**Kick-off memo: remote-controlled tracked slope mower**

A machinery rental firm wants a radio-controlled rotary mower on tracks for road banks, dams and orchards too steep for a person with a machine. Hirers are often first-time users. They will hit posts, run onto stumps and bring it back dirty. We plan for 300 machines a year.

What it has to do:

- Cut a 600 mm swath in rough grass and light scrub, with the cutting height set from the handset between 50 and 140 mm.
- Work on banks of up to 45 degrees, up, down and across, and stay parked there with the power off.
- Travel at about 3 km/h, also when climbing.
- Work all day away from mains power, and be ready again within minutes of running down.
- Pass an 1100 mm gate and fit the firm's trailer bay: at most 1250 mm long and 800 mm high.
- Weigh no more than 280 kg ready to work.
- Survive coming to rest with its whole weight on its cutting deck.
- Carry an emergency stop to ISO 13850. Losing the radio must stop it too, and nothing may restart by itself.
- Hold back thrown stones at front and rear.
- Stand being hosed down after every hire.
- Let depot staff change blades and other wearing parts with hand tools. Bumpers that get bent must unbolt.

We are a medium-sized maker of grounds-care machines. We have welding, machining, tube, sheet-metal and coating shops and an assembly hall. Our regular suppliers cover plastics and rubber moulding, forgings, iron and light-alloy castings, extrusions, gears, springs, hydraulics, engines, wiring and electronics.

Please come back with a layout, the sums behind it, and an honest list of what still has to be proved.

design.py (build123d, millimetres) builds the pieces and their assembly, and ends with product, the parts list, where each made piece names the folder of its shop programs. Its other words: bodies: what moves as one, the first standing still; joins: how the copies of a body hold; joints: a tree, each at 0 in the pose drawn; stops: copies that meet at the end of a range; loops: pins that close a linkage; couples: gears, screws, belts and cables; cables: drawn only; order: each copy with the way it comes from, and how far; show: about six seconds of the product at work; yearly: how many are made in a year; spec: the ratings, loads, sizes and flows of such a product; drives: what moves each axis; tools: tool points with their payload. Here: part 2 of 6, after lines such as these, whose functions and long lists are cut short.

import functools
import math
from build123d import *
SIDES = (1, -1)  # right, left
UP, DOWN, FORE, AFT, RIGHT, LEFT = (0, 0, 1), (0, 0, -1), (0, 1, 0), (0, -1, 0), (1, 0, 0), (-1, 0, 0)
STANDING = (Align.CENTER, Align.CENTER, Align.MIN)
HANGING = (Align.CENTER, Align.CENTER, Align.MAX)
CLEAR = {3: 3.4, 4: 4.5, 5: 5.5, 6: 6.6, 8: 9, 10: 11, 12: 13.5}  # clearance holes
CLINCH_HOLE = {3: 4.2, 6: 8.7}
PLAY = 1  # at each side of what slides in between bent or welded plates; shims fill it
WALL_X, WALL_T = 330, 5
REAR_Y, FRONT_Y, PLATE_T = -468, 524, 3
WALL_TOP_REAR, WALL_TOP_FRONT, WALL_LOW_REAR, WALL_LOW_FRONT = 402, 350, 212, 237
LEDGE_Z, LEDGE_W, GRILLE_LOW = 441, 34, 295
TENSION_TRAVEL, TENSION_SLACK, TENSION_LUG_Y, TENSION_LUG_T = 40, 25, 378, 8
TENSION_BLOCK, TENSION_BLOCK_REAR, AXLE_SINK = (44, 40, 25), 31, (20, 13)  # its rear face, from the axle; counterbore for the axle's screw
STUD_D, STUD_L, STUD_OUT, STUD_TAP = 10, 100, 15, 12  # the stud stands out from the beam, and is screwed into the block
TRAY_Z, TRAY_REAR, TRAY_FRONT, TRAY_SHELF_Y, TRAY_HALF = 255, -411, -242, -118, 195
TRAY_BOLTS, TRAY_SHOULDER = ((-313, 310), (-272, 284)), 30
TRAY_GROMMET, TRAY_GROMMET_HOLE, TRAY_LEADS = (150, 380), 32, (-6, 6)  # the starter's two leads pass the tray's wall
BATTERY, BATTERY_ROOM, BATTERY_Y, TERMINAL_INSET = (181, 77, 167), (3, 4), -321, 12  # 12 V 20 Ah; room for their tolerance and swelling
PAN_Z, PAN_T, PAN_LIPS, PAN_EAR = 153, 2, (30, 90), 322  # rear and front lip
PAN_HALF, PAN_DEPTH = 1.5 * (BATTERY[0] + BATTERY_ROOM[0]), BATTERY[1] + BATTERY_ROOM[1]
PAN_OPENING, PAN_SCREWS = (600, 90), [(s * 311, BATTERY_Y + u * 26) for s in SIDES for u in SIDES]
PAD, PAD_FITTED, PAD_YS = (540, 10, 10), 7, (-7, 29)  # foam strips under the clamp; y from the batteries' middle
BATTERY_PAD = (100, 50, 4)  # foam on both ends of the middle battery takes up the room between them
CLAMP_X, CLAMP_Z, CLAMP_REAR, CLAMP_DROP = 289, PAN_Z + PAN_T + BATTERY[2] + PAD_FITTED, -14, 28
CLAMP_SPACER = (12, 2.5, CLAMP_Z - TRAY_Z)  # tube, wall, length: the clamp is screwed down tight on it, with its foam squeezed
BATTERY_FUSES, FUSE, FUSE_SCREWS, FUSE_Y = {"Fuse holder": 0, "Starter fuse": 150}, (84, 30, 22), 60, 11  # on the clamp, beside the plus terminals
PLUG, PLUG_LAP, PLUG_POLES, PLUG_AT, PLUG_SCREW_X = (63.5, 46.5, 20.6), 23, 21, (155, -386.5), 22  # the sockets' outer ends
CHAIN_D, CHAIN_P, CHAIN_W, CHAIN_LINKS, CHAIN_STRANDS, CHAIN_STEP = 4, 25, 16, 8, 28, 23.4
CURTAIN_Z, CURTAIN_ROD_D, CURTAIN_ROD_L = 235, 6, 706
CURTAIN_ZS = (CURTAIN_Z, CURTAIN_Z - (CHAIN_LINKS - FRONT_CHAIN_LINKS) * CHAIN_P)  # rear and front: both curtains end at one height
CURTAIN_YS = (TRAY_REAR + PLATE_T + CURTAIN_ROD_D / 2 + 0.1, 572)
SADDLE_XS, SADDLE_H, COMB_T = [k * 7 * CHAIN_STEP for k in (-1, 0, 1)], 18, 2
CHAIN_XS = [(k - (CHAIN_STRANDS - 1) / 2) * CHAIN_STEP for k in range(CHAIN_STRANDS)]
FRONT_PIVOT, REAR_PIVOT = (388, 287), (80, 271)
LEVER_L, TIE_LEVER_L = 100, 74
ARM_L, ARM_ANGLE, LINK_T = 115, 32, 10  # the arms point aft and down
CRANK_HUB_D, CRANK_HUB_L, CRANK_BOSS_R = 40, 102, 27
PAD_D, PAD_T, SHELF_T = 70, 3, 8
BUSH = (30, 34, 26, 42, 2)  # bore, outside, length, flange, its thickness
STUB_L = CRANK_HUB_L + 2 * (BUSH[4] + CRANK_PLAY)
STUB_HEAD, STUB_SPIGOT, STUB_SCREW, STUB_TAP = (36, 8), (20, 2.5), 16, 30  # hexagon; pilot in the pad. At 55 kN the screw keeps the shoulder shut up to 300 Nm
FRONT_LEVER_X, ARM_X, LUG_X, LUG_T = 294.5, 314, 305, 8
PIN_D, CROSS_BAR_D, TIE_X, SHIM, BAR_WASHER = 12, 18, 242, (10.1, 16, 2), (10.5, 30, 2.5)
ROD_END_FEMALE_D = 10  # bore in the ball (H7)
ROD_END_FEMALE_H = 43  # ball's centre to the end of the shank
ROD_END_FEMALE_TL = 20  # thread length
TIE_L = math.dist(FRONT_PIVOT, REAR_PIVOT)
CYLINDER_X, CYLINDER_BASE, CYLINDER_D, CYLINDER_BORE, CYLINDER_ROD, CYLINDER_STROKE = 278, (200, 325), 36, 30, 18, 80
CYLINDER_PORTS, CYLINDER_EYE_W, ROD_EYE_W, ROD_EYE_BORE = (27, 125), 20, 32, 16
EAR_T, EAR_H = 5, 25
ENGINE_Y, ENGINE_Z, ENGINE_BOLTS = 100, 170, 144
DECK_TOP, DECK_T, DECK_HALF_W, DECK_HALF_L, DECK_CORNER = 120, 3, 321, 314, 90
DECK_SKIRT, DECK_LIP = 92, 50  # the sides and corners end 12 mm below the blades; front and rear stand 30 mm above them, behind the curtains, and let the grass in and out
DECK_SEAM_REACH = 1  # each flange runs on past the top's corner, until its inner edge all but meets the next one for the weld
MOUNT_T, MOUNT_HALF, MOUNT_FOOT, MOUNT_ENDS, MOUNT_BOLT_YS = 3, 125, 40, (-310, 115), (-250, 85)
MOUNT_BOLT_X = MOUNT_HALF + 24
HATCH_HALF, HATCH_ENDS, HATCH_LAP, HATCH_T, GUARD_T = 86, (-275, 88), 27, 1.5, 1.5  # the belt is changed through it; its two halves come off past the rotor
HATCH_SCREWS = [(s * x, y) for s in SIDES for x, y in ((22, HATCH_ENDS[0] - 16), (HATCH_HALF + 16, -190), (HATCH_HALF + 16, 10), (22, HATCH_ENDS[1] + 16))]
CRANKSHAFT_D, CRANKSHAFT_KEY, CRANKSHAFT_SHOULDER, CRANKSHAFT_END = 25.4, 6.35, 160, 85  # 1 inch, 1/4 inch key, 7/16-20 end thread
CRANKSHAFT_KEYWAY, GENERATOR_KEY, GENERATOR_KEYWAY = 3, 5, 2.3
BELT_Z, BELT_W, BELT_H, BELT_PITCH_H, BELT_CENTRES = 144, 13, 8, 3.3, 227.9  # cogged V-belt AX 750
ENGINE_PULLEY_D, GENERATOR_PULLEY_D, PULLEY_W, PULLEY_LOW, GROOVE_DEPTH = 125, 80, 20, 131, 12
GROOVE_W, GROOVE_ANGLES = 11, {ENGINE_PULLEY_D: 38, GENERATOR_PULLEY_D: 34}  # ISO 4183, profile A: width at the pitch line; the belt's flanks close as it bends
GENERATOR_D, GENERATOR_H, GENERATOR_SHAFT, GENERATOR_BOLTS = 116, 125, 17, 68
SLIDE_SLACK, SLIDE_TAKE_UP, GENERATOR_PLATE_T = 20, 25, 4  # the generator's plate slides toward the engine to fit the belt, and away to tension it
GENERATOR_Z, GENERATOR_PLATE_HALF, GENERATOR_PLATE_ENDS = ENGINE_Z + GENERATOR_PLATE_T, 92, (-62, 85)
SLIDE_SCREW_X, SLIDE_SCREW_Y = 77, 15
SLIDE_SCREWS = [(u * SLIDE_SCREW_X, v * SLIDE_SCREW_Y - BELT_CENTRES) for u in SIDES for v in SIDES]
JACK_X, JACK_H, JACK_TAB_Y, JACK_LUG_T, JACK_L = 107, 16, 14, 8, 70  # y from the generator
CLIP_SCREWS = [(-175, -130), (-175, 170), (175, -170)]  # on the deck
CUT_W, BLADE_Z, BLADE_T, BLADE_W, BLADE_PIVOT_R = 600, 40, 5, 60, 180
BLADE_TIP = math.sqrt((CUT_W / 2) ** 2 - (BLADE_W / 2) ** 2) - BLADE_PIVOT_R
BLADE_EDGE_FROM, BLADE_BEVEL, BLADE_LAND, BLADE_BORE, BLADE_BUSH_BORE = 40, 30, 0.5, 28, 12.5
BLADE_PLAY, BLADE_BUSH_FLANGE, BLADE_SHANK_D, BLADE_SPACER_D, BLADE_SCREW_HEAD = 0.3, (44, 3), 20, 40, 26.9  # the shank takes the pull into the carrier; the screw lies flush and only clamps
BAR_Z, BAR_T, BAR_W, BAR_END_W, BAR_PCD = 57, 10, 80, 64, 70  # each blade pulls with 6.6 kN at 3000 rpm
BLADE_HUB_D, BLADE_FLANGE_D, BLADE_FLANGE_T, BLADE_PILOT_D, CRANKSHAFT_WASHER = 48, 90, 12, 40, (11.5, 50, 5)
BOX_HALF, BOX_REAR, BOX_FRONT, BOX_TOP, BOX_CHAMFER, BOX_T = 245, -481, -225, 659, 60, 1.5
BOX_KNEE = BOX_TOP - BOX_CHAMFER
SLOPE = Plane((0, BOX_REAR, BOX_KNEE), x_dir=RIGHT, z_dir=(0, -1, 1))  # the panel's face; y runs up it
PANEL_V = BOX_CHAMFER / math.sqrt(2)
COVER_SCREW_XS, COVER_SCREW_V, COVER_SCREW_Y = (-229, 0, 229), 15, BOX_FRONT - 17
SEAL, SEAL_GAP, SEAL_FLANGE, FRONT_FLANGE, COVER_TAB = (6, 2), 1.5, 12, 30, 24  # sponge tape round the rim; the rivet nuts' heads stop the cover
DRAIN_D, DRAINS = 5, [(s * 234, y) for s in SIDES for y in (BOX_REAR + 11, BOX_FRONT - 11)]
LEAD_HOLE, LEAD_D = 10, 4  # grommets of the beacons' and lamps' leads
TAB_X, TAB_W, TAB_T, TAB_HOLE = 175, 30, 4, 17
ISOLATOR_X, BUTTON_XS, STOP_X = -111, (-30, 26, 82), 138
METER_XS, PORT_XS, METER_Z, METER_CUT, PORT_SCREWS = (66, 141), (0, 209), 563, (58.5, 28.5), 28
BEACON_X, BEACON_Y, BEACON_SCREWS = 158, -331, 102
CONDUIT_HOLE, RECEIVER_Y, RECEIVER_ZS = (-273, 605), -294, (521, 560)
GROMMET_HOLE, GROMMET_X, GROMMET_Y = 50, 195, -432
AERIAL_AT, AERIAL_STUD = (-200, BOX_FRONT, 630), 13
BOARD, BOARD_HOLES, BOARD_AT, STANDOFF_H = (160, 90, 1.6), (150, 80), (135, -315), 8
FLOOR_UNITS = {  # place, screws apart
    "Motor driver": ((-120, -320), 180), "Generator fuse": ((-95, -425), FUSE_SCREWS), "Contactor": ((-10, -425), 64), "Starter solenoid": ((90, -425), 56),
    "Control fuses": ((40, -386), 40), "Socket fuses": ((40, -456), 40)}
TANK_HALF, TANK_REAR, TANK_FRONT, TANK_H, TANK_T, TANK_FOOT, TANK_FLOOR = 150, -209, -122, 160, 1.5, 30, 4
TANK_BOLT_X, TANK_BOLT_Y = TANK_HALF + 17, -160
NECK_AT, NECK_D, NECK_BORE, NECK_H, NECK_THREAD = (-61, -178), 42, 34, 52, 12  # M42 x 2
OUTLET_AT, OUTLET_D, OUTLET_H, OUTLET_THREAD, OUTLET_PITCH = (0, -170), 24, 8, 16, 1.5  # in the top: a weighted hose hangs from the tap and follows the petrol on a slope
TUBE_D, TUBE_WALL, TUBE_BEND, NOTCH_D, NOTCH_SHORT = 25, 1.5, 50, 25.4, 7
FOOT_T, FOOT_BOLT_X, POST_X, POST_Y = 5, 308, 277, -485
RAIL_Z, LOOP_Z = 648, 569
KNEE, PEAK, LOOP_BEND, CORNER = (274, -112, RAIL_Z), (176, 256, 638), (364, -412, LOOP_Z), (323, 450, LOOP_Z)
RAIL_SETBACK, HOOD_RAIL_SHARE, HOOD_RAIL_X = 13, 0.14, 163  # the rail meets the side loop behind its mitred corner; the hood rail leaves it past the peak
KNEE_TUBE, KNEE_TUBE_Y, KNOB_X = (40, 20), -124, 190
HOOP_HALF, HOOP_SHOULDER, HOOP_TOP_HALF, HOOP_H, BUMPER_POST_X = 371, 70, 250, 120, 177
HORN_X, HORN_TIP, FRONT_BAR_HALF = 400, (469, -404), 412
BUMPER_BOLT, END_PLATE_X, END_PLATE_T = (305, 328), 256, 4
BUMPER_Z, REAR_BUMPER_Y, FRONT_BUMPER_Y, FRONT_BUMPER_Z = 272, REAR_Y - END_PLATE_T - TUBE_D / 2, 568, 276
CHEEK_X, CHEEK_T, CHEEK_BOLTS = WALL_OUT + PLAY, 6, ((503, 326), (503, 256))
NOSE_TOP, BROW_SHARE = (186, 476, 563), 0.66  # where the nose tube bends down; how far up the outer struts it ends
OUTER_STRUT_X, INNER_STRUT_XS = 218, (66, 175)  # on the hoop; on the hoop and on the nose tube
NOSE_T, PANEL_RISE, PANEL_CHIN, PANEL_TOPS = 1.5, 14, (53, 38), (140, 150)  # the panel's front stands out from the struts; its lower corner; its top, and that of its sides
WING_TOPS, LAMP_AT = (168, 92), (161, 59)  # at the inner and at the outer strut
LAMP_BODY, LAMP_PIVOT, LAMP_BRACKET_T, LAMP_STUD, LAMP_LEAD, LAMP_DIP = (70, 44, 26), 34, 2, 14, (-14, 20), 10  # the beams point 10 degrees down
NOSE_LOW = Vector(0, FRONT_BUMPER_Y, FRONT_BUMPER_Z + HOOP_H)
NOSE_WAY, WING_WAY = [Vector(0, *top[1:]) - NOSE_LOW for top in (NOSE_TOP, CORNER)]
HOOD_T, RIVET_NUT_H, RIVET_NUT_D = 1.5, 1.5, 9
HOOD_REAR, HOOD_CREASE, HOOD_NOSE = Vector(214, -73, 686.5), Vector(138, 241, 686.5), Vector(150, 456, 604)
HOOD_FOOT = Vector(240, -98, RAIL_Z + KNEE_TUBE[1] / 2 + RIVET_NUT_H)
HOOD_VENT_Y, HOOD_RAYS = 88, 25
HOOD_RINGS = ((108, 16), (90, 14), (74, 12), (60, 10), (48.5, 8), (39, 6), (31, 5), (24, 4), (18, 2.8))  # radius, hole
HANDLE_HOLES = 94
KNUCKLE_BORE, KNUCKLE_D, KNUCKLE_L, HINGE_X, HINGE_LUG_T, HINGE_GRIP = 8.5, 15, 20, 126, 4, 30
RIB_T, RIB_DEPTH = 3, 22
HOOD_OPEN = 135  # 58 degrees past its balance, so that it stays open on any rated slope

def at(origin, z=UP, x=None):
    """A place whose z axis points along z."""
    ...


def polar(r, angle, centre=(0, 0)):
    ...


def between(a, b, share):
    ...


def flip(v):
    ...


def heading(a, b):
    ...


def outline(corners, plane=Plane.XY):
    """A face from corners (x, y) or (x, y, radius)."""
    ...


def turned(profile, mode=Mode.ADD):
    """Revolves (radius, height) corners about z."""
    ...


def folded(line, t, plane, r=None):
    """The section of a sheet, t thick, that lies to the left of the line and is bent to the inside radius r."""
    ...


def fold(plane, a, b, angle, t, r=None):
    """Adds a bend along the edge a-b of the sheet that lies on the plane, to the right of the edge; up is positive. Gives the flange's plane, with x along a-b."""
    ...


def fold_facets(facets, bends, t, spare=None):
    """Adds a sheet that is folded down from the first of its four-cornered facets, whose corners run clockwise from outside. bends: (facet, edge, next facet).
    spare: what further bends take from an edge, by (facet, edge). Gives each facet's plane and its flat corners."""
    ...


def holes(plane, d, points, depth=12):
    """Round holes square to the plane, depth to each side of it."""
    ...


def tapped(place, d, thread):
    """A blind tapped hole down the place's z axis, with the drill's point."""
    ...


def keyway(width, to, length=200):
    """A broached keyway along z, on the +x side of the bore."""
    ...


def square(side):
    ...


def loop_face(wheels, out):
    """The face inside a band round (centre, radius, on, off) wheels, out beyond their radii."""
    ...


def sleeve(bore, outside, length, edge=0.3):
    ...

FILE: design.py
def lug(base, top_r, height, t, hole):
    """A plate that stands on its base, rounded about a hole."""
    with BuildPart() as p:
        corner = (base / 2, 0)
        touch = polar(top_r, heading((0, height), corner) + math.degrees(math.acos(top_r / math.dist((0, height), corner))), (0, height))
        with BuildSketch():
            with BuildLine():
                Polyline((-touch[0], touch[1]), (-base / 2, 0), corner, touch)
                ThreePointArc(touch, (0, height + top_r), (-touch[0], touch[1]))
            make_face()
        extrude(amount=t)
        holes(Plane.XY, hole, [(0, height)])
    return p.part


def make_tension_lug():
    return lug(36, 12, STUD_OUT, TENSION_LUG_T, CLEAR[STUD_D])


def make_tension_block():
    """About the front axle, with the beam's face on z = 0."""
    (length, high, thick), (sink, depth) = TENSION_BLOCK, AXLE_SINK
    with BuildPart() as p:
        with Locations((length / 2 - TENSION_BLOCK_REAR, 0, 0)):
            Box(length, high, thick, align=STANDING)
        holes(Plane.XY, CLEAR[12], [(0, 0)], thick)
        holes(Plane.XY.offset(thick), sink, [(0, 0)], depth)
        tapped(at((-TENSION_BLOCK_REAR, 0, STUD_OUT), LEFT), STUD_D, STUD_TAP)
    return p.part


def make_box_tab():
    return lug(TAB_W, TAB_W / 2, TAB_HOLE, TAB_T, CLEAR[8])


SHELF_W = WALL_X - CYLINDER_X + CYLINDER_EYE_W / 2 + EAR_T + 1


def make_cylinder_shelf():
    with BuildPart() as p:
        extrude(outline([(0, -80), (8, -80), (SHELF_W, -20, 6), (SHELF_W, 24, 6), (0, 44)]), amount=SHELF_T)
    return p.part


def make_pivot_pad():
    with BuildPart() as p:
        Cylinder(PAD_D / 2, PAD_T, align=STANDING)
        holes(Plane.XY, STUB_SPIGOT[0] + 0.3, [(0, 0)])
    return p.part


def make_front_comb():
    """It spaces the front curtain's strands; y from the rod."""
    low, top = -13, FRONT_BUMPER_Z - TUBE_D / 2 - CURTAIN_ZS[1]  # it ends above the raised blades' cut
    with BuildPart() as p:
        with BuildSketch():
            with Locations((0, (low + top) / 2)):
                Rectangle(2 * (WALL_X - 5), top - low)
            with Locations(*[(x, low) for x in CHAIN_XS]):
                SlotOverall(2 * (10 - low), CHAIN_D + 1.5, rotation=90, mode=Mode.SUBTRACT)
        extrude(amount=COMB_T)
    return p.part


def make_rod_saddle():
    a, b = SADDLE_H / 2, CURTAIN_ROD_D / 2 + 0.3
    with BuildPart() as p:
        extrude(outline([(0, -a), (0, -b), (2 * b, -b, 3), (2 * b, b, 3), (0, b), (0, a), (12, a, 5), (12, -a, 5)]), amount=PLATE_T)
    return p.part


def make_cylinder_ear():
    return lug(32, 13, EAR_H, EAR_T, PIN_D)


SOCKET_SCREWS = [(s * (PLUG_AT[0] - PLUG_SCREW_X), PLUG_AT[1] + u * PLUG_POLES / 2) for s in SIDES for u in SIDES]


def make_battery_tray():
    t, half = PLATE_T, WALL_X - PLAY - 2 * PLATE_T
    rear, front = TRAY_REAR + 2 * t, TRAY_FRONT - 2 * t
    floor = Plane.XY.offset(TRAY_Z)
    with BuildPart() as p:
        extrude(outline([(-half, rear), (half, rear), (half, front), (-half, front)], floor), amount=t)
        with BuildSketch(floor):  # the batteries rise through it
            with Locations((0, BATTERY_Y)):
                RectangleRounded(*PAN_OPENING, 4)
        extrude(amount=t, mode=Mode.SUBTRACT)
        comb = fold(floor, (half, rear), (-half, rear), -90, t)
        drop = TRAY_Z - t - WALL_LOW_REAR
        extrude(outline([(0, 0), (2 * half, 0), (2 * half, drop), (0, drop)], comb), amount=t)
        with BuildSketch(comb):  # the curtain's top links stand in these slots
            with Locations(*[(half + x, drop) for x in CHAIN_XS]):
                SlotOverall(2 * (CURTAIN_Z + 10 - WALL_LOW_REAR), CHAIN_D + 1.5, rotation=90)
        extrude(amount=t, mode=Mode.SUBTRACT)
        wall = fold(floor, (-half, front), (half, front), 90, t)
        rise, a, b = LEDGE_Z - TRAY_Z - 4 * t, half - TRAY_HALF, half + TRAY_HALF
        extrude(outline([(0, 0), (2 * half, 0), (2 * half, TRAY_SHOULDER, 10), (b, TRAY_SHOULDER, 20), (b, rise), (a, rise), (a, TRAY_SHOULDER, 20), (0, TRAY_SHOULDER, 10)], wall), amount=t)
        shelf = fold(wall, (a, rise), (b, rise), -90, t)
        reach = TRAY_SHELF_Y - TRAY_FRONT - t
        extrude(outline([(0, 0), (2 * TRAY_HALF, 0), (2 * TRAY_HALF, reach, 10), (0, reach, 10)], shelf), amount=t)
        for s in SIDES:
            ends = [(s * half, front - t), (s * half, rear + 70)][::s]
            length = math.dist(*ends)
            extrude(outline([(0, 0), (length, 0), (length, 68, 10), (0, 68, 10)], fold(floor, *ends, 90, t)), amount=t)
            holes(Plane.YZ.offset(s * (WALL_X - PLAY)), CLEAR[12], TRAY_BOLTS, t)
        holes(floor, CLINCH_HOLE[6], PAN_SCREWS)
        holes(floor, CLEAR[4], SOCKET_SCREWS)
        holes(Plane.XZ.offset(-TRAY_FRONT), TRAY_GROMMET_HOLE, [TRAY_GROMMET])
        holes(Plane.XY.offset(LEDGE_Z), CLEAR[6], [(s * TANK_BOLT_X, TANK_BOLT_Y) for s in SIDES])
    return p.part


def make_battery_pan():
    """Its open corners drain it."""
    t, top = PAN_T, TRAY_Z - PAN_Z
    half, side, lip = PAN_HALF, PAN_DEPTH / 2 - t, PAN_HALF - 2 * t
    with BuildPart() as p:
        extrude(folded([(-PAN_EAR, top - t), (-half - t, top - t), (-half - t, 0), (half + t, 0), (half + t, top - t), (PAN_EAR, top - t)], t, Plane.XZ), amount=side, both=True)
        for s, height in zip((-1, 1), PAN_LIPS):
            flange = fold(Plane.XY, (-s * lip, s * side), (s * lip, s * side), 90, t)
            extrude(outline([(0, 0), (2 * lip, 0), (2 * lip, height - 2 * t, 6), (0, height - 2 * t, 6)], flange), amount=t)
        holes(Plane.XY.offset(top), CLEAR[6], [(x, y - BATTERY_Y) for x, y in PAN_SCREWS])
        holes(Plane.XY.offset(top), CLINCH_HOLE[6], [(s * CLAMP_X, 0) for s in SIDES])
    return p.part


def make_battery_clamp():
    t, front = PAN_T, BATTERY[1] / 2 + 1
    with BuildPart() as p:
        extrude(folded([(CLAMP_REAR, 0), (front, 0), (front, -CLAMP_DROP)], t, Plane.YZ), amount=CLAMP_X + 8, both=True)
        holes(Plane.XY, CLEAR[6], [(s * CLAMP_X, 0) for s in SIDES])
        holes(Plane.XY, CLEAR[5], [(x + s * FUSE_SCREWS / 2, FUSE_Y) for x in BATTERY_FUSES.values() for s in SIDES])
    return p.part


def make_clamp_pad():
    with BuildPart() as p:
        Box(*PAD, align=HANGING)
    return p.part


def make_clamp_spacer():
    d, wall, length = CLAMP_SPACER
    return ring(d - 2 * wall, d, length)


def make_battery_pad():
    with BuildPart() as p:
        Box(*BATTERY_PAD, align=STANDING)
    return p.part


def rod(d, length):
    with BuildPart() as p:
        Cylinder(d / 2, length)
        chamfer(p.edges().filter_by(GeomType.CIRCLE), 0.5)
    return p.part


# ---------------------------------------------------------------- deck lift

def make_crank_hub():
    a, b = BUSH[1] / 2, CRANK_HUB_D / 2
    with BuildPart() as p:
        turned([(a, 0.5), (a + 0.5, 0), (b, 0), (b, CRANK_HUB_L), (a + 0.5, CRANK_HUB_L), (a, CRANK_HUB_L - 0.5)])
    return p.part


def crank_plate(length, hole, tip=15):
    slope = math.degrees(math.acos((CRANK_BOSS_R - tip) / length))
    with BuildPart() as p:
        extrude(loop_face([((0, 0), CRANK_BOSS_R, slope, 360 - slope), ((length, 0), tip, -slope, slope)], 0), amount=LINK_T)
        holes(Plane.XY, CRANK_HUB_D + 0.3, [(0, 0)])
        holes(Plane.XY, hole, [(length, 0)])
    return p.part


def make_front_lever():
    return crank_plate(LEVER_L, PIN_D)


def make_tie_lever():
    return crank_plate(TIE_LEVER_L, ROD_END_FEMALE_D, 10)  # M10: the screw clamps the rod end's ball and its shim to the lever


def make_lift_arm():
    return crank_plate(ARM_L, 10)  # M10


def make_pivot_stub():
    (flats, head), r, pilot, end = STUB_HEAD, BUSH[0] / 2 - 0.04, STUB_SPIGOT[0] / 2, STUB_L + STUB_SPIGOT[1]
    with BuildPart() as p:
        turned([(0, 0), (r, 0), (r, STUB_L - 0.3), (r - 0.3, STUB_L), (pilot, STUB_L), (pilot, end - 0.5), (pilot - 0.5, end), (0, end)])
        hexagon(flats, head, -head)  # a spanner holds it against its screw
        tapped(at((0, 0, end)), STUB_SCREW, STUB_TAP)
    return p.part


CROSS_BAR_SHOULDER, CROSS_BAR_THREAD = FRONT_LEVER_X + LINK_T - 1, 18


def make_cross_bar():
    """The cylinders' eyes turn on its journals; its nuts draw the levers against their shoulders."""
    journal, r = ROD_EYE_BORE / 2 - 0.04, PIN_D / 2 - 0.03
    a, b, end = CYLINDER_X - ROD_EYE_W / 2 - 0.5, CROSS_BAR_SHOULDER, CROSS_BAR_SHOULDER + CROSS_BAR_THREAD
    side = [(CROSS_BAR_D / 2, a), (journal, a), (journal, FRONT_LEVER_X), (r, FRONT_LEVER_X), (r, b), (5, b), (5, end - 1), (4, end), (0, end)]
    with BuildPart() as p:
        turned([(q, -z) for q, z in side[::-1]] + side)
    return p.part


TIE_ROD_D, TIE_ROD_THREAD = 10, 32
TIE_ROD_L = round(TIE_L - 2 * (ROD_END_FEMALE_H - ROD_END_FEMALE_TL + 4))


def make_tie_rod():
    return rod(TIE_ROD_D, TIE_ROD_L)  # M10 at both ends


# ---------------------------------------------------------------- deck and rotor

def arm_pin(pivot):
    return polar(ARM_L, 180 + ARM_ANGLE, pivot)


def make_deck():  # its eight corner seams are MIG welded over their whole height, and drawn without the beads
    """About the crankshaft, with its top face at z = 0. Skirts and lips form one closed rim, which carries the engine out to the lugs."""
    a, b, c, relief, top = DECK_HALF_W - 2 * DECK_T, DECK_HALF_L - 2 * DECK_T, DECK_CORNER - DECK_T, 4, Plane.XY.offset(-DECK_T)
    corners = [(c - a, b), (a - c, b), (a, b - c), (a, c - b), (a - c, -b), (c - a, -b), (-a, c - b), (-a, b - c)]
    drops = [(DECK_SKIRT if k % 4 else DECK_LIP) - 2 * DECK_T for k in range(len(corners))]
    with BuildPart() as p:
        extrude(outline(corners, top), amount=DECK_T)
        for k, (start, end) in enumerate(zip(corners, corners[1:] + corners[:1])):
            length, drop = math.dist(start, end), drops[k]
            ends = [tuple(between(start, end, share))[:2] for share in (relief / length, 1 - relief / length)]
            near, far = -relief - DECK_SEAM_REACH, length - relief + DECK_SEAM_REACH
            feet = [(x, drop, 6) if beside < drop else (x, drop) for x, beside in ((far, drops[(k + 1) % len(drops)]), (near, drops[k - 1]))]  # only free corners are rounded
            extrude(outline([(near, 0), (far, 0), *feet], fold(top, *ends, -90, DECK_T)), amount=DECK_T)
        with BuildSketch(top):
            with Locations((0, sum(HATCH_ENDS) / 2)):
                RectangleRounded(2 * HATCH_HALF, HATCH_ENDS[1] - HATCH_ENDS[0], 16)
        extrude(amount=DECK_T, mode=Mode.SUBTRACT)
        holes(top, CLINCH_HOLE[6], HATCH_SCREWS + CLIP_SCREWS)
        holes(top, CLEAR[10], [(s * MOUNT_BOLT_X, y) for s in SIDES for y in MOUNT_BOLT_YS])
    return p.part

def make_belt_hatch():
    side, rear, front = HATCH_HALF + HATCH_LAP, HATCH_ENDS[0] - HATCH_LAP, HATCH_ENDS[1] + HATCH_LAP
    with BuildPart() as p:
        extrude(outline([(0.5, rear), (side, rear, 30), (side, front, 30), (0.5, front)]), amount=HATCH_T)
        holes(Plane.XY, BLADE_HUB_D + 8, [(0, 0)])
        holes(Plane.XY, CLEAR[6], [point for point in HATCH_SCREWS if point[0] > 0])
    return p.part


def make_belt_guard():
    half, top = MOUNT_HALF - MOUNT_T, ENGINE_Z - DECK_TOP - MOUNT_T
    with BuildPart() as p:
        extrude(outline([(-half, 1), (half, 1), (half, top, MOUNT_T), (-half, top, MOUNT_T)]), amount=GUARD_T)
    return p.part


def make_front_deck_lug():
    return lug(56, 16, arm_pin(FRONT_PIVOT)[1] - DECK_TOP, LUG_T, PIN_D)


def make_rear_deck_lug():
    return lug(56, 16, arm_pin(REAR_PIVOT)[1] - DECK_TOP, LUG_T, PIN_D)


def make_engine_mount():
    h, a, b, t = ENGINE_Z - DECK_TOP, MOUNT_HALF, MOUNT_HALF + MOUNT_FOOT, MOUNT_T
    with BuildPart() as p:
        extrude(folded([(b, t), (a, t), (a, h), (-a, h), (-a, t), (-b, t)], t, Plane.XZ.offset(-MOUNT_ENDS[1])), amount=MOUNT_ENDS[1] - MOUNT_ENDS[0])
        with BuildSketch(Plane.XY.offset(h)):
            Circle(30)
            with Locations(*square(ENGINE_BOLTS)):
                Circle(CLEAR[8] / 2)
            with Locations((0, (SLIDE_SLACK - SLIDE_TAKE_UP) / 2 - BELT_CENTRES)):  # the generator's pulley and screws hang through it
                RectangleRounded(GENERATOR_BOLTS + 22, GENERATOR_BOLTS + 20 + SLIDE_SLACK + SLIDE_TAKE_UP, 8)
            with Locations(*SLIDE_SCREWS):
                Circle(CLEAR[8] / 2)
        extrude(amount=-t, mode=Mode.SUBTRACT)
        holes(Plane.XY, CLEAR[10], [(s * MOUNT_BOLT_X, y) for s in SIDES for y in MOUNT_BOLT_YS])
    return p.part


def make_generator_plate():
    half, (rear, front), t = GENERATOR_PLATE_HALF, GENERATOR_PLATE_ENDS, GENERATOR_PLATE_T
    a, b, root = JACK_X - 11, JACK_X + 11, JACK_TAB_Y - 2 * t
    with BuildPart() as p:
        extrude(outline([(-half, rear, 15), (b, rear, 30), (b, root), (half, root), (half, front, 30), (-half, front, 30)]), amount=t)
        extrude(outline([(0, 0), (b - a, 0), (b - a, JACK_H, 5), (0, JACK_H, 5)], fold(Plane.XY, (a, root), (b, root), 90, t)), amount=t)  # the jack screw pushes on it
        holes(Plane.XY, 30, [(0, 0)])
        holes(Plane.XY, CLEAR[8], square(GENERATOR_BOLTS))
        with BuildSketch():
            with Locations(*[(s * SLIDE_SCREW_X, (SLIDE_TAKE_UP - SLIDE_SLACK) / 2) for s in SIDES]):
                SlotCenterToCenter(2 * SLIDE_SCREW_Y + SLIDE_SLACK + SLIDE_TAKE_UP, CLEAR[8], rotation=90)
        extrude(amount=t, mode=Mode.SUBTRACT)
    return p.part


def make_jack_lug():
    return lug(24, 10, JACK_H, JACK_LUG_T, 8)  # M8


def belt_section(d):
    """The outer radius of an A-section belt on a pulley of pitch diameter d, and its half width as a function of the radius."""
    top = d / 2 + BELT_PITCH_H
    return top, lambda r: GROOVE_W / 2 + (r - d / 2) * math.tan(math.radians(GROOVE_ANGLES[d] / 2))


def pulley(d, bore, hub, key, key_depth):
    (top, half), mid, length, r = belt_section(d), BELT_Z - PULLEY_LOW, CRANKSHAFT_SHOULDER - PULLEY_LOW, bore / 2
    root, a, b = top - GROOVE_DEPTH, mid - PULLEY_W / 2, mid + PULLEY_W / 2
    with BuildPart() as p:
        turned([(r, 0.5), (r + 0.5, 0), (hub / 2, 0), (hub / 2, a), (top, a), (top, mid - half(top)), (root, mid - half(root)), (root, mid + half(root)), (top, mid + half(top)),
                (top, b), (hub / 2, b), (hub / 2, length), (r + 0.5, length), (r, length - 0.5)])
        keyway(key, r + key_depth)
    return p.part


def make_engine_pulley():
    return pulley(ENGINE_PULLEY_D, CRANKSHAFT_D, BLADE_HUB_D, CRANKSHAFT_KEY, CRANKSHAFT_KEYWAY)


def make_generator_pulley():
    return pulley(GENERATOR_PULLEY_D, GENERATOR_SHAFT, 36, GENERATOR_KEY, GENERATOR_KEYWAY)


def make_blade_hub():
    r, body, flange, length = CRANKSHAFT_D / 2, BLADE_HUB_D / 2, BLADE_FLANGE_D / 2, PULLEY_LOW - BAR_Z - BAR_T
    with BuildPart() as p:
        pilot, end = BLADE_PILOT_D / 2 - 0.015, 0.5 - BAR_T
        turned([(r, end), (pilot - 0.8, end), (pilot, end + 0.8), (pilot, 0), (flange - 1, 0), (flange, 1), (flange, BLADE_FLANGE_T), (body + 3, BLADE_FLANGE_T), (body, BLADE_FLANGE_T + 3), (body, length - 1), (body - 1, length), (r + 0.5, length), (r, length - 0.5)])
        holes(Plane.XY, 8, square(BAR_PCD / math.sqrt(2)), BLADE_FLANGE_T + 1)  # M8
        keyway(CRANKSHAFT_KEY, r + CRANKSHAFT_KEYWAY)
    return p.part


def make_blade_carrier():
    end, tip, half = BLADE_PIVOT_R + 28, BAR_END_W / 2, BAR_W / 2
    with BuildPart() as p:
        extrude(outline([(-end, -tip, 20), (-50, -half, 60), (50, -half, 60), (end, -tip, 20), (end, tip, 20), (50, half, 60), (-50, half, 60), (-end, tip, 20)]), amount=BAR_T)
        holes(Plane.XY, BLADE_PILOT_D, [(0, 0)])
        holes(Plane.XY, CLEAR[8], square(BAR_PCD / math.sqrt(2)))
        holes(Plane.XY, BLADE_SHANK_D, [(s * BLADE_PIVOT_R, 0) for s in SIDES])
    return p.part


def blade_blank():
    half, wing = BLADE_W / 2, BLADE_TIP - 55
    with BuildPart() as p:
        extrude(outline([(-half, -half, 25), (BLADE_TIP, -half), (BLADE_TIP, 4), (wing - 8, 4, 4), (wing - 34, half, 15), (-half, half, 25)]), amount=BLADE_T)
        extrude(outline([(0, 0), (55, 0), (55, 15), (0, 15)], fold(Plane.XY, (wing, 4), (BLADE_TIP, 4), 28, BLADE_T, 20)), amount=BLADE_T)  # lift wing
        holes(Plane.XY, BLADE_BORE + 0.3, [(0, 0)])
    return p.part


def make_blade():
    half = BLADE_W / 2
    with BuildPart() as p:
        add(blade_blank())
        run = (BLADE_T - BLADE_LAND) / math.tan(math.radians(BLADE_BEVEL))
        extrude(outline([(-half, BLADE_LAND), (run - half, BLADE_T), (-half, BLADE_T)], Plane.YZ.offset(BLADE_EDGE_FROM)), amount=BLADE_TIP, mode=Mode.SUBTRACT)
    return p.part


def make_blade_bush():
    """Its flange lies under the blade, below z = 0."""
    (flange, t), r, journal, shank = BLADE_BUSH_FLANGE, BLADE_BUSH_BORE / 2, BLADE_T + 2 * BLADE_PLAY, BLADE_SHANK_D / 2 - 0.015
    end, sink = BAR_Z + BAR_T - BLADE_Z + BLADE_PLAY - 0.5, BLADE_SCREW_HEAD / 2
    with BuildPart() as p:
        turned([(r, sink - r - t), (sink, -t), (flange / 2 - 2, -t), (flange / 2, 2 - t), (flange / 2, 0), (BLADE_BORE / 2, 0), (BLADE_BORE / 2, journal),
                (shank, journal), (shank, end - 0.8), (shank - 0.8, end), (r, end)])
    return p.part


def make_blade_spacer():
    return sleeve(BLADE_SHANK_D + 0.1, BLADE_SPACER_D, BAR_Z - BLADE_Z - BLADE_T - BLADE_PLAY)


# ---------------------------------------------------------------- control box and tank

BOX_INNER_KNEE = BOX_KNEE - BOX_T * math.sqrt(2)  # where the cover's underside meets the rear face
COVER_SCREW_PLACES = [SLOPE.location * Location((x, COVER_SCREW_V, 0)) for x in COVER_SCREW_XS] + [Location((x, COVER_SCREW_Y, BOX_TOP)) for x in COVER_SCREW_XS]
RIM = [(BOX_FRONT, BOX_TOP - BOX_T - SEAL_GAP), (BOX_REAR + BOX_CHAMFER + (BOX_T + SEAL_GAP) * math.tan(math.radians(22.5)), BOX_TOP - BOX_T - SEAL_GAP),
       (BOX_REAR, BOX_INNER_KNEE - SEAL_GAP * math.sqrt(2))]  # the face that the seal lies on: front, crease, rear
RIM_BEND = 2 * BOX_T * math.tan(math.radians(22.5))  # what a 45 degree bend takes from it
BOARD_SCREWS = [(BOARD_AT[0] + u * BOARD_HOLES[0] / 2, BOARD_AT[1] + v * BOARD_HOLES[1] / 2) for u in SIDES for v in SIDES]
UNIT_SCREWS = [(x + s * apart / 2, y) for (x, y), apart in FLOOR_UNITS.values() for s in SIDES]


def make_box_body():
    t, half, top, rise = BOX_T, BOX_HALF - BOX_T, RIM[0][1], RIM[2][1] - RIM_BEND
    rear = Plane((0, BOX_REAR + t, 0), x_dir=RIGHT, z_dir=AFT)
    with BuildPart() as p:
        extrude(folded([(BOX_REAR, rise), (BOX_REAR, LEDGE_Z), (BOX_FRONT, LEDGE_Z), (BOX_FRONT, top), (BOX_FRONT - FRONT_FLANGE, top)], t, Plane.YZ), amount=half, both=True)
        flange, tab = fold(rear, (-half, rise), (half, rise), -45, t), half - COVER_SCREW_XS[-1]
        extrude(outline([(0, 0), (2 * half, 0), (2 * half, SEAL_FLANGE), (0, SEAL_FLANGE)], flange), amount=t)
        for x in COVER_SCREW_XS:
            extrude(outline([(half + x + u, v) for u, v in ((-tab, 0), (tab, 0), (tab, COVER_TAB + t), (-tab, COVER_TAB + t))], flange), amount=t)
        with Locations(*COVER_SCREW_PLACES):
            Cylinder(RIVET_NUT_D / 2, 12, mode=Mode.SUBTRACT)
        with BuildSketch(rear):
            with Locations(*[(x, METER_Z) for x in METER_XS]):
                Rectangle(*METER_CUT)
            with Locations(*[(x, METER_Z) for x in PORT_XS]):
                RectangleRounded(17, 10, 1)
                with GridLocations(PORT_SCREWS, 0, 2, 1):
                    Circle(CLEAR[3] / 2)
        extrude(amount=t, mode=Mode.SUBTRACT)
        holes(Plane.XZ, CLEAR[8], [(s * TAB_X, LEDGE_Z + TAB_HOLE) for s in SIDES], 600)
        holes(Plane.XZ.offset(-BOX_FRONT), CLEAR[8], [AERIAL_AT[::2]])
        floor = Plane.XY.offset(LEDGE_Z)
        holes(floor, GROMMET_HOLE, [(s * GROMMET_X, GROMMET_Y) for s in SIDES])
        holes(floor, CLEAR[5], UNIT_SCREWS)
        holes(floor, DRAIN_D, DRAINS)
        holes(floor, CLINCH_HOLE[3], BOARD_SCREWS)
    return p.part


def make_box_side_right():
    top = BOX_TOP - BOX_T
    with BuildPart() as p:
        extrude(outline([(BOX_REAR, LEDGE_Z, 4), (BOX_FRONT, LEDGE_Z, 4), (BOX_FRONT, top), (BOX_REAR + top - BOX_INNER_KNEE, top, 2), (BOX_REAR, BOX_INNER_KNEE)]), amount=BOX_T)
    return p.part


def make_box_side_left():
    with BuildPart() as p:
        add(make_box_side_right())
        holes(Plane.XY, GROMMET_HOLE, [CONDUIT_HOLE])
        holes(Plane.XY, CLEAR[4], [(RECEIVER_Y, z) for z in RECEIVER_ZS])
    return p.part


def make_seal_rail():
    """It carries the seal along a side, from the front flange to the rear tab."""
    with BuildPart() as p:
        extrude(folded([(BOX_FRONT - FRONT_FLANGE, RIM[0][1]), RIM[1], polar(RIM_BEND + COVER_TAB + BOX_T, 45, RIM[2])], BOX_T, Plane.XY), amount=SEAL_FLANGE)
    return p.part


def make_cover_seal():
    (wide, t), half, front, rear = SEAL, BOX_HALF - BOX_T - 0.5, BOX_FRONT - 2 * BOX_T - 0.5, BOX_T + SEAL_GAP + 1
    with BuildPart() as p:
        for inset, mode in ((0, Mode.ADD), (wide, Mode.SUBTRACT)):
            extrude(folded([polar(rear + inset, 45, RIM[2]), RIM[1], (front - inset, RIM[0][1])], t, Plane.YZ, 2 * BOX_T), amount=half - inset, both=True, mode=mode)
    return p.part


def make_box_cover():
    top = Plane.XY.offset(BOX_TOP)
    with BuildPart() as p:
        extrude(folded([(BOX_FRONT, BOX_TOP), (BOX_REAR + BOX_CHAMFER, BOX_TOP), (BOX_REAR, BOX_KNEE)], BOX_T, Plane.YZ), amount=BOX_HALF, both=True)
        with Locations(*COVER_SCREW_PLACES):
            Cylinder(CLEAR[6] / 2, 12, mode=Mode.SUBTRACT)
        holes(SLOPE, 22.3, [(ISOLATOR_X, PANEL_V), (STOP_X, PANEL_V)])
        holes(SLOPE, 19.2, [(x, PANEL_V) for x in BUTTON_XS])
        holes(top, CLEAR[5], [(s * BEACON_X + u * BEACON_SCREWS / 2, BEACON_Y) for s in SIDES for u in SIDES])
        holes(top, LEAD_HOLE, [(s * BEACON_X, BEACON_Y) for s in SIDES])
    return p.part


def make_relay_board():
    with BuildPart() as p:
        Box(*BOARD, align=STANDING)
        with GridLocations(*BOARD_HOLES, 2, 2):
            Cylinder(1.6, 10, mode=Mode.SUBTRACT)
    return p.part


def make_tank_shell():
    a, b, t = TANK_HALF, TANK_HALF + TANK_FOOT, TANK_T
    with BuildPart() as p:
        extrude(folded([(b, t), (a, t), (a, TANK_H), (-a, TANK_H), (-a, t), (-b, t)], t, Plane.XZ.offset(-TANK_FRONT)), amount=TANK_FRONT - TANK_REAR)
        holes(Plane.XY.offset(TANK_H), NECK_D - 2, [NECK_AT])
        holes(Plane.XY.offset(TANK_H), OUTLET_D - 3.6, [OUTLET_AT])
        holes(Plane.XY, CLEAR[6], [(s * TANK_BOLT_X, TANK_BOLT_Y) for s in SIDES])
    return p.part


def tank_face():
    half, top = TANK_HALF - TANK_T, TANK_H - TANK_T
    return [(-half, TANK_FLOOR), (half, TANK_FLOOR), (half, top, TANK_T), (-half, top, TANK_T)]


def make_tank_back():
    """Back and floor in one; y from the back's outside."""
    half, t, depth = TANK_HALF - TANK_T, TANK_T, TANK_FRONT - TANK_REAR - TANK_T
    with BuildPart() as p:
        extrude(folded([(0, TANK_H), (0, TANK_FLOOR), (depth, TANK_FLOOR)], t, Plane.YZ), amount=half, both=True)
        extrude(outline(tank_face(), Plane.XZ), amount=depth + 1, both=True, mode=Mode.INTERSECT)
    return p.part


def make_tank_front():
    with BuildPart() as p:
        extrude(outline(tank_face()), amount=TANK_T)
    return p.part


def make_tank_neck():
    r, relief = NECK_D / 2, NECK_H - NECK_THREAD
    with BuildPart() as p:
        turned([(NECK_BORE / 2, -1.5), (r - 1.2, -1.5), (r - 1.2, 0), (r, 0), (r, relief - 4), (r - 1.5, relief - 4), (r - 1.5, relief), (r, relief), (r, NECK_H - 1.5), (r - 1.5, NECK_H), (NECK_BORE / 2, NECK_H)])
    return p.part


def make_tank_outlet():
    r, bore = OUTLET_D / 2, OUTLET_THREAD / 2
    with BuildPart() as p:
        turned([(bore, -TANK_T), (r - 2, -TANK_T), (r - 2, 0), (r, 0), (r, OUTLET_H - 0.5), (r - 0.5, OUTLET_H), (bore, OUTLET_H)])
    return p.part


# ---------------------------------------------------------------- cage and bumpers

def where_y(a, b, y):
    return between(a, b, (y - Vector(a).Y) / (Vector(b).Y - Vector(a).Y))


def tubes():
    """Each round tube: the corners of its centre line, and its notches as (point, direction of the tube that it meets). Then the mitred ones' places and angles."""
    top, root, foot = Vector(POST_X, POST_Y, RAIL_Z), Vector(POST_X, POST_Y, LOOP_Z), NOSE_LOW + (OUTER_STRUT_X, 0, 0)
    knee, peak, bend, corner, nose = Vector(KNEE), Vector(PEAK), Vector(LOOP_BEND), Vector(CORNER), Vector(NOSE_TOP)
    shoulder, brow = where_y(bend, corner, corner.Y - RAIL_SETBACK), between(foot, corner, BROW_SHARE)
    brace = where_y(top, knee, KNEE_TUBE_Y - 4), where_y(bend, corner, KNEE_TUBE_Y + 10)
    rail = between(peak, shoulder, HOOD_RAIL_SHARE), Vector(HOOD_RAIL_X, nose.Y, nose.Z)
    strut = (INNER_STRUT_XS[0], 0, 0), (INNER_STRUT_XS[1], NOSE_WAY.length, 0)
    bend_centre = (nose.X - TUBE_BEND * math.tan(math.radians((brow - nose).get_angle(Vector(RIGHT))) / 2), NOSE_WAY.length - TUBE_BEND)  # the inner strut's third notch follows this bend
    hoop = [(HOOP_HALF, 0, 0), (HOOP_HALF, HOOP_SHOULDER, 0), (HOOP_TOP_HALF, HOOP_H, 0)]
    horn = [(HORN_TIP[0], HORN_TIP[1] - REAR_BUMPER_Y, 0), (HORN_X, 0, 0)]
    across = lambda points: points + [(-x, y, z) for x, y, z in points[::-1]]
    table = {
        "rail right": ([(POST_X, POST_Y, LEDGE_Z + FOOT_T), top, knee, peak, shoulder], [(shoulder, corner - bend)]),
        "brace right": (brace, [(brace[0], knee - top), (brace[1], corner - bend)]),
        "hood rail right": (rail, [(rail[0], shoulder - peak), (rail[1], RIGHT)]),
        "side loop right": ([root, bend, corner], [(root, UP)]),
        "outer strut right": ([foot, corner], [(foot, RIGHT)]),
        "nose tube": (across([brow, nose]), [(brow, corner - foot), (flip(brow), flip(corner - foot))]),
        "inner strut": (strut, [(p, RIGHT) for p in strut] + [(polar(TUBE_BEND, 80, bend_centre), polar(1, -10))]),
        "bumper hoop": (across(hoop), [((s * HOOP_HALF, 0, 0), RIGHT) for s in SIDES]),
        "bumper post": ([(0, 0, 0), (0, HOOP_H, 0)], [((0, 0, 0), RIGHT), ((0, HOOP_H, 0), RIGHT)]),
        "rear bar": (across(horn), []),
        "front bar": ([(-FRONT_BAR_HALF, 0, 0), (FRONT_BAR_HALF, 0, 0)], []),
    }
    table = {name: ([Vector(p) for p in line], [(Vector(p), Vector(way).normalized()) for p, way in notches]) for name, (line, notches) in table.items()}
    for name in ("rail", "brace", "hood rail", "side loop", "outer strut"):
        line, notches = table[name + " right"]
        table[name + " left"] = [flip(p) for p in line], [(flip(p), flip(way)) for p, way in notches]
    for line, notches in table.values():  # a notched end stops short of the other tube's axis, which leaves its ears a land
        for end, inner in ((0, 1), (-1, -2)):
            if any((p - line[end]).length < 1e-6 for p, _ in notches):
                line[end] += (line[inner] - line[end]).normalized() * NOTCH_SHORT
    places, mitres = {}, {}
    for hand, s in zip(("right", "left"), SIDES):  # a mitred tube runs along x into the corner, and its end lies on x = y tan(mitre)
        names = f"side loop {hand}", f"outer strut {hand}"
        ways = [table[name][0][-1] - table[name][0][-2] for name in names]
        for name, way, side in zip(names, ways, (s, -s)):
            line, notches = table[name]
            plane = Plane(line[-1], x_dir=way, z_dir=ways[1].cross(ways[0]) * s)
            local = plane.to_local_coords
            table[name] = [local(p) for p in line[:-1]] + [Vector(MITRE_SPARE, 0, 0)], [(local(p), local(plane.origin + way)) for p, way in notches]
            places[name], mitres[name] = plane.location, -side * (180 - ways[0].get_angle(ways[1])) / 2
    return table, places, mitres


NOTCH_REACH, MITRE_SPARE = 55, 9
TUBES, MITRED_PLACES, MITRES = tubes()


def notch(point, way, d=NOTCH_D):
    add(Solid.make_cylinder(d / 2, 2 * NOTCH_REACH, Plane(point - way * NOTCH_REACH, z_dir=way)), mode=Mode.SUBTRACT)


def tube(name):
    line, notches = TUBES[name]
    with BuildPart() as p:
        with BuildLine() as path:
            marks = [line[0]]
            for a, b, c in zip(line, line[1:], line[2:]):
                u, v = (b - a).normalized(), (c - b).normalized()
                back = TUBE_BEND * math.tan(math.radians(u.get_angle(v)) / 2)
                Line(marks[-1], b - u * back)
                TangentArc(b - u * back, b + v * back, tangent=u)
                marks.append(b + v * back)
            Line(marks[-1], line[-1])
        with BuildSketch(Plane(line[0], z_dir=line[1] - line[0])):
            Circle(TUBE_D / 2)
            Circle(TUBE_D / 2 - TUBE_WALL, mode=Mode.SUBTRACT)
        sweep(path=path.wire())
        for point, way in notches:
            notch(point, way)
        if name in MITRES:
            split(bisect_by=Plane((0, 0, 0), z_dir=polar(1, -MITRES[name])), keep=Keep.BOTTOM)
    return p.part


def make_rail_right():
    return tube("rail right")


def make_rail_left():
    return tube("rail left")


def make_brace_right():
    return tube("brace right")


def make_brace_left():
    return tube("brace left")


def make_hood_rail_right():
    return tube("hood rail right")


def make_hood_rail_left():
    return tube("hood rail left")


def make_side_loop_right():
    return tube("side loop right")


def make_side_loop_left():
    return tube("side loop left")


def make_nose_tube():
    return tube("nose tube")


def make_outer_strut_right():
    return tube("outer strut right")


def make_outer_strut_left():
    return tube("outer strut left")


def make_inner_strut():
    return tube("inner strut")


def make_bumper_hoop():
    return tube("bumper hoop")


def make_bumper_post():
    return tube("bumper post")


def make_rear_bar():
    return tube("rear bar")


def make_front_bar():
    return tube("front bar")


KNEE_TUBE_HALF, KNEE_NOTCH_D = KNEE[0] - 5, 25.8
KNEE_NOTCHES = [(TUBES[name][0][2] - Vector(0, KNEE_TUBE_Y, RAIL_Z), (TUBES[name][0][k] - TUBES[name][0][2]).normalized()) for name in ("rail right", "rail left") for k in (1, 3)]


def make_knee_tube():
    with BuildPart() as p:
        with BuildSketch(Plane.YZ):
            RectangleRounded(*KNEE_TUBE, 2 * TUBE_WALL)
            RectangleRounded(KNEE_TUBE[0] - 2 * TUBE_WALL, KNEE_TUBE[1] - 2 * TUBE_WALL, TUBE_WALL, mode=Mode.SUBTRACT)
        extrude(amount=KNEE_TUBE_HALF, both=True)
        for point, way in KNEE_NOTCHES:
            notch(point, way, KNEE_NOTCH_D)
        holes(Plane.XY.offset(KNEE_TUBE[1] / 2), RIVET_NUT_D, [(s * KNOB_X, 0) for s in SIDES], 5)  # for M6 rivet nuts
    return p.part


def make_tube_cap():
    with BuildPart() as p:
        Cylinder(TUBE_D / 2, NOSE_T, align=STANDING)
    return p.part


def make_cage_foot():
    with BuildPart() as p:
        with BuildSketch():
            with Locations((13, 0)):
                SlotOverall(68, 36)
        extrude(amount=FOOT_T)
        holes(Plane.XY, CLEAR[8], [(FOOT_BOLT_X - POST_X, 0)])
        holes(Plane.XY, 6, [(0, 0)])  # vents the rail
    return p.part


def make_end_plate():
    slope = (HOOP_H - HOOP_SHOULDER) / (HOOP_HALF - HOOP_TOP_HALF)
    with BuildPart() as p:
        extrude(outline([(END_PLATE_X, -2), (HOOP_HALF + 2, -2), (HOOP_HALF + 2, HOOP_SHOULDER + 1.5, TUBE_BEND), (END_PLATE_X, HOOP_H + 2 - slope * (END_PLATE_X - HOOP_TOP_HALF))]), amount=END_PLATE_T)
        holes(Plane.XY, CLEAR[8], [(BUMPER_BOLT[0], BUMPER_BOLT[1] - BUMPER_Z)])
    return p.part


def make_bumper_cheek():
    with BuildPart() as p:
        extrude(outline([(484, 238, 12), (545, 238, 15), (558, 170, 14), (594, 170, 14), (594, 292, 20), (524, 352, 20), (484, 352, 14)]), amount=CHEEK_T)
        holes(Plane.XY, TUBE_D + 0.4, [(FRONT_BUMPER_Y, FRONT_BUMPER_Z)])
        holes(Plane.XY, CLEAR[8], CHEEK_BOLTS)
        holes(Plane.XY, CLEAR[6], [(CURTAIN_YS[1], CURTAIN_ZS[1])])
    return p.part


def make_name_plate():
    with BuildPart() as p:
        with BuildSketch():
            RectangleRounded(2 * BUMPER_POST_X + 4, HOOP_H + 4, 4)
        extrude(amount=NOSE_T)
    return p.part


def inner_strut_x(y):
    return INNER_STRUT_XS[0] + (INNER_STRUT_XS[1] - INNER_STRUT_XS[0]) * y / NOSE_WAY.length


def make_nose_panel():  # its corner seams are welded and dressed, and drawn open
    """A raised front, whose chin and sides are folded back onto the hoop and the inner struts."""
    (chin_x, chin_y), (top, side_top) = PANEL_CHIN, PANEL_TOPS
    a, b = Vector(chin_x, chin_y, PANEL_RISE), Vector(chin_x + inner_strut_x(top) - inner_strut_x(chin_y), top, PANEL_RISE)
    a2, b2 = Vector(inner_strut_x(0), 0, 0), Vector(inner_strut_x(side_top), side_top, 0)
    facets = {"front": [a, flip(a), flip(b), b], "chin": [flip(a), a, a2, flip(a2)], "right": [a, b, b2, a2], "left": [flip(b), flip(a), flip(a2), flip(b2)]}
    with BuildPart() as p:
        fold_facets(facets, [("front", 0, "chin"), ("front", 1, "left"), ("front", 3, "right")], NOSE_T)
    return p.part


def make_nose_wing():
    """It lies on the hoop and the outer strut, and butts against the inner one."""
    inner, outer = WING_TOPS
    outer_x = lambda y: OUTER_STRUT_X + 2 + (CORNER[0] - OUTER_STRUT_X) * y / WING_WAY.length
    inner_x = lambda y: inner_strut_x(y) + 14.8
    with BuildPart() as p:
        extrude(outline([(inner_x(-2) - 7, -2, 2), (outer_x(-2), -2, 4), (outer_x(outer), outer, 4), (inner_x(inner), inner, 4), (inner_x(70), 70)]), amount=NOSE_T)
        holes(Plane.XY, CLEAR[8], [LAMP_AT])
        holes(Plane.XY, LEAD_HOLE, [Vector(LAMP_AT) + LAMP_LEAD])
    return p.part


# ---------------------------------------------------------------- hood

HOOD_SIDE_FOOT = HOOD_CREASE + (HOOD_FOOT - HOOD_REAR) * 1.22 + (HOOD_CREASE - HOOD_REAR) * 0.12
HOOD_NOSE_FOOT = HOOD_NOSE + (HOOD_SIDE_FOOT - HOOD_CREASE) * 0.6
HOOD_BACK = Plane((0, *tuple(between(HOOD_REAR, HOOD_FOOT, 0.42))[1:]), x_dir=RIGHT, z_dir=Vector(RIGHT).cross(HOOD_REAR - HOOD_FOOT))
HOOD_LIP_WAY = Vector(0, HOOD_NOSE.Y - HOOD_NOSE_FOOT.Y, HOOD_NOSE.Z - HOOD_NOSE_FOOT.Z).normalized()

def hinge_axis():
    """The knuckles lie against the hood's lip, and the lugs stand on the nose tube."""
    lip = Vector(0, HOOD_NOSE_FOOT.Y, HOOD_NOSE_FOOT.Z) + HOOD_LIP_WAY.cross(Vector(RIGHT)) * (HOOD_T + KNUCKLE_D / 2)
    return lip + HOOD_LIP_WAY * 1.5


HINGE = hinge_axis()


def make_hood():  # its corner seams are welded and dressed, and drawn open
    t = HOOD_T
    a, b, c, a2, b2, c2 = HOOD_REAR, HOOD_CREASE, HOOD_NOSE, HOOD_FOOT, HOOD_SIDE_FOOT, HOOD_NOSE_FOOT
    facets = {
        "top": [a, flip(a), flip(b), b], "slope": [b, flip(b), flip(c), c], "back": [flip(a), a, a2, flip(a2)], "lip": [c, flip(c), flip(c2), c2],
        "right": [a, b, b2, a2], "left": [flip(b), flip(a), flip(a2), flip(b2)], "fore right": [b, c, c2, b2], "fore left": [flip(c), flip(b), flip(b2), flip(c2)]}
    bends = [("top", 0, "back"), ("top", 1, "left"), ("top", 2, "slope"), ("top", 3, "right"), ("slope", 1, "fore left"), ("slope", 2, "lip"), ("slope", 3, "fore right")]
    back_angle = HOOD_BACK.z_dir.get_angle(Vector(UP))
    with BuildPart() as p:
        planes, flats = fold_facets(facets, bends, t, {("back", 2): 2 * t * math.tan(math.radians(back_angle) / 2)})
        low = flats["back"][2][1]
        for s in SIDES:  # tabs under the knobs
            x = HOOD_REAR.X + s * KNOB_X
            extrude(outline([(0, 0), (50, 0), (50, 42, 22), (0, 42, 22)], fold(planes["back"], (x + 25, low), (x - 25, low), back_angle, t)), amount=t)
        holes(Plane.XY.offset(HOOD_FOOT.Z), 8, [(s * KNOB_X, KNEE_TUBE_Y) for s in SIDES], 3)
        holes(HOOD_BACK, CLEAR[6], [(s * HANDLE_HOLES / 2, 0) for s in SIDES], 3)
        with BuildSketch(Plane.XY.offset(HOOD_REAR.Z)):
            with Locations((0, HOOD_VENT_Y)):
                for radius, d in HOOD_RINGS:
                    with PolarLocations(radius, HOOD_RAYS, start_angle=-90):
                        Circle(d / 2)
        extrude(amount=t, mode=Mode.SUBTRACT)
    return p.part


def make_hood_rib():
    """It carries the hinge and the stop's load past the crease."""
    rear, crease, nose, foot = [(v.Y, v.Z) for v in (HOOD_REAR, HOOD_CREASE, HOOD_NOSE, between(HOOD_NOSE, HOOD_NOSE_FOOT, 0.9))]
    tail = between(HOOD_REAR, HOOD_FOOT, 0.4)
    with BuildPart() as p:
        extrude(outline([(tail.Y, tail.Z), (*rear, 5), (*crease, 20), (*nose, 5), foot, (foot[0] - 22, foot[1], 10), (crease[0] - 4, crease[1] - RIB_DEPTH, 20)]), amount=RIB_T)
    return p.part


def make_knuckle():
    return sleeve(KNUCKLE_BORE, KNUCKLE_D, KNUCKLE_L)


def make_hinge_lug():
    saddle = NOSE_TOP[1] - HINGE.Y, NOSE_TOP[2] - HINGE.Z
    top, rear, fall = KNUCKLE_D / 2, 7, HOOD_LIP_WAY.get_angle(Vector(FORE)) - HOOD_OPEN  # the open hood's lip lies on the top edge
    touch = polar(top, 90 + fall)
    tip, peak = polar(18, fall, touch), polar(-(touch[0] + rear) / math.cos(math.radians(fall)), fall, touch)
    with BuildPart() as p:
        extrude(outline([*[polar(TUBE_D / 2, angle, saddle) for angle in (140, 45)], (*tip, 1), (*peak, top), (-rear, -8)]), amount=HINGE_LUG_T)
        holes(Plane.XY, TUBE_D + 0.1, [saddle])
        holes(Plane.XY, KNUCKLE_BORE - 0.2, [(0, 0)])
    return p.part


# ---------------------------------------------------------------- standard parts

HEX = {3: (5.5, 2, 2.4), 4: (7, 2.8, 3.2), 5: (8, 3.5, 4.7), 6: (10, 4, 5.2), 8: (13, 5.3, 6.8), 10: (16, 6.4, 8.4), 12: (18, 7.5, 10.8), 16: (24, 10, 14.8), 11.1: (16, 7, 0)}  # across flats, head, nut


def shank(d, length):
    turned([(0, 0), (d / 2, 0), (d / 2, 0.6 - length), (d / 2 - 0.6, -length), (0, -length)])


def hexagon(flats, height, z=0, mode=Mode.ADD):
    extrude(outline([polar(flats / math.sqrt(3), 60 * k) for k in range(6)], Plane.XY.offset(z)), amount=height, mode=mode)
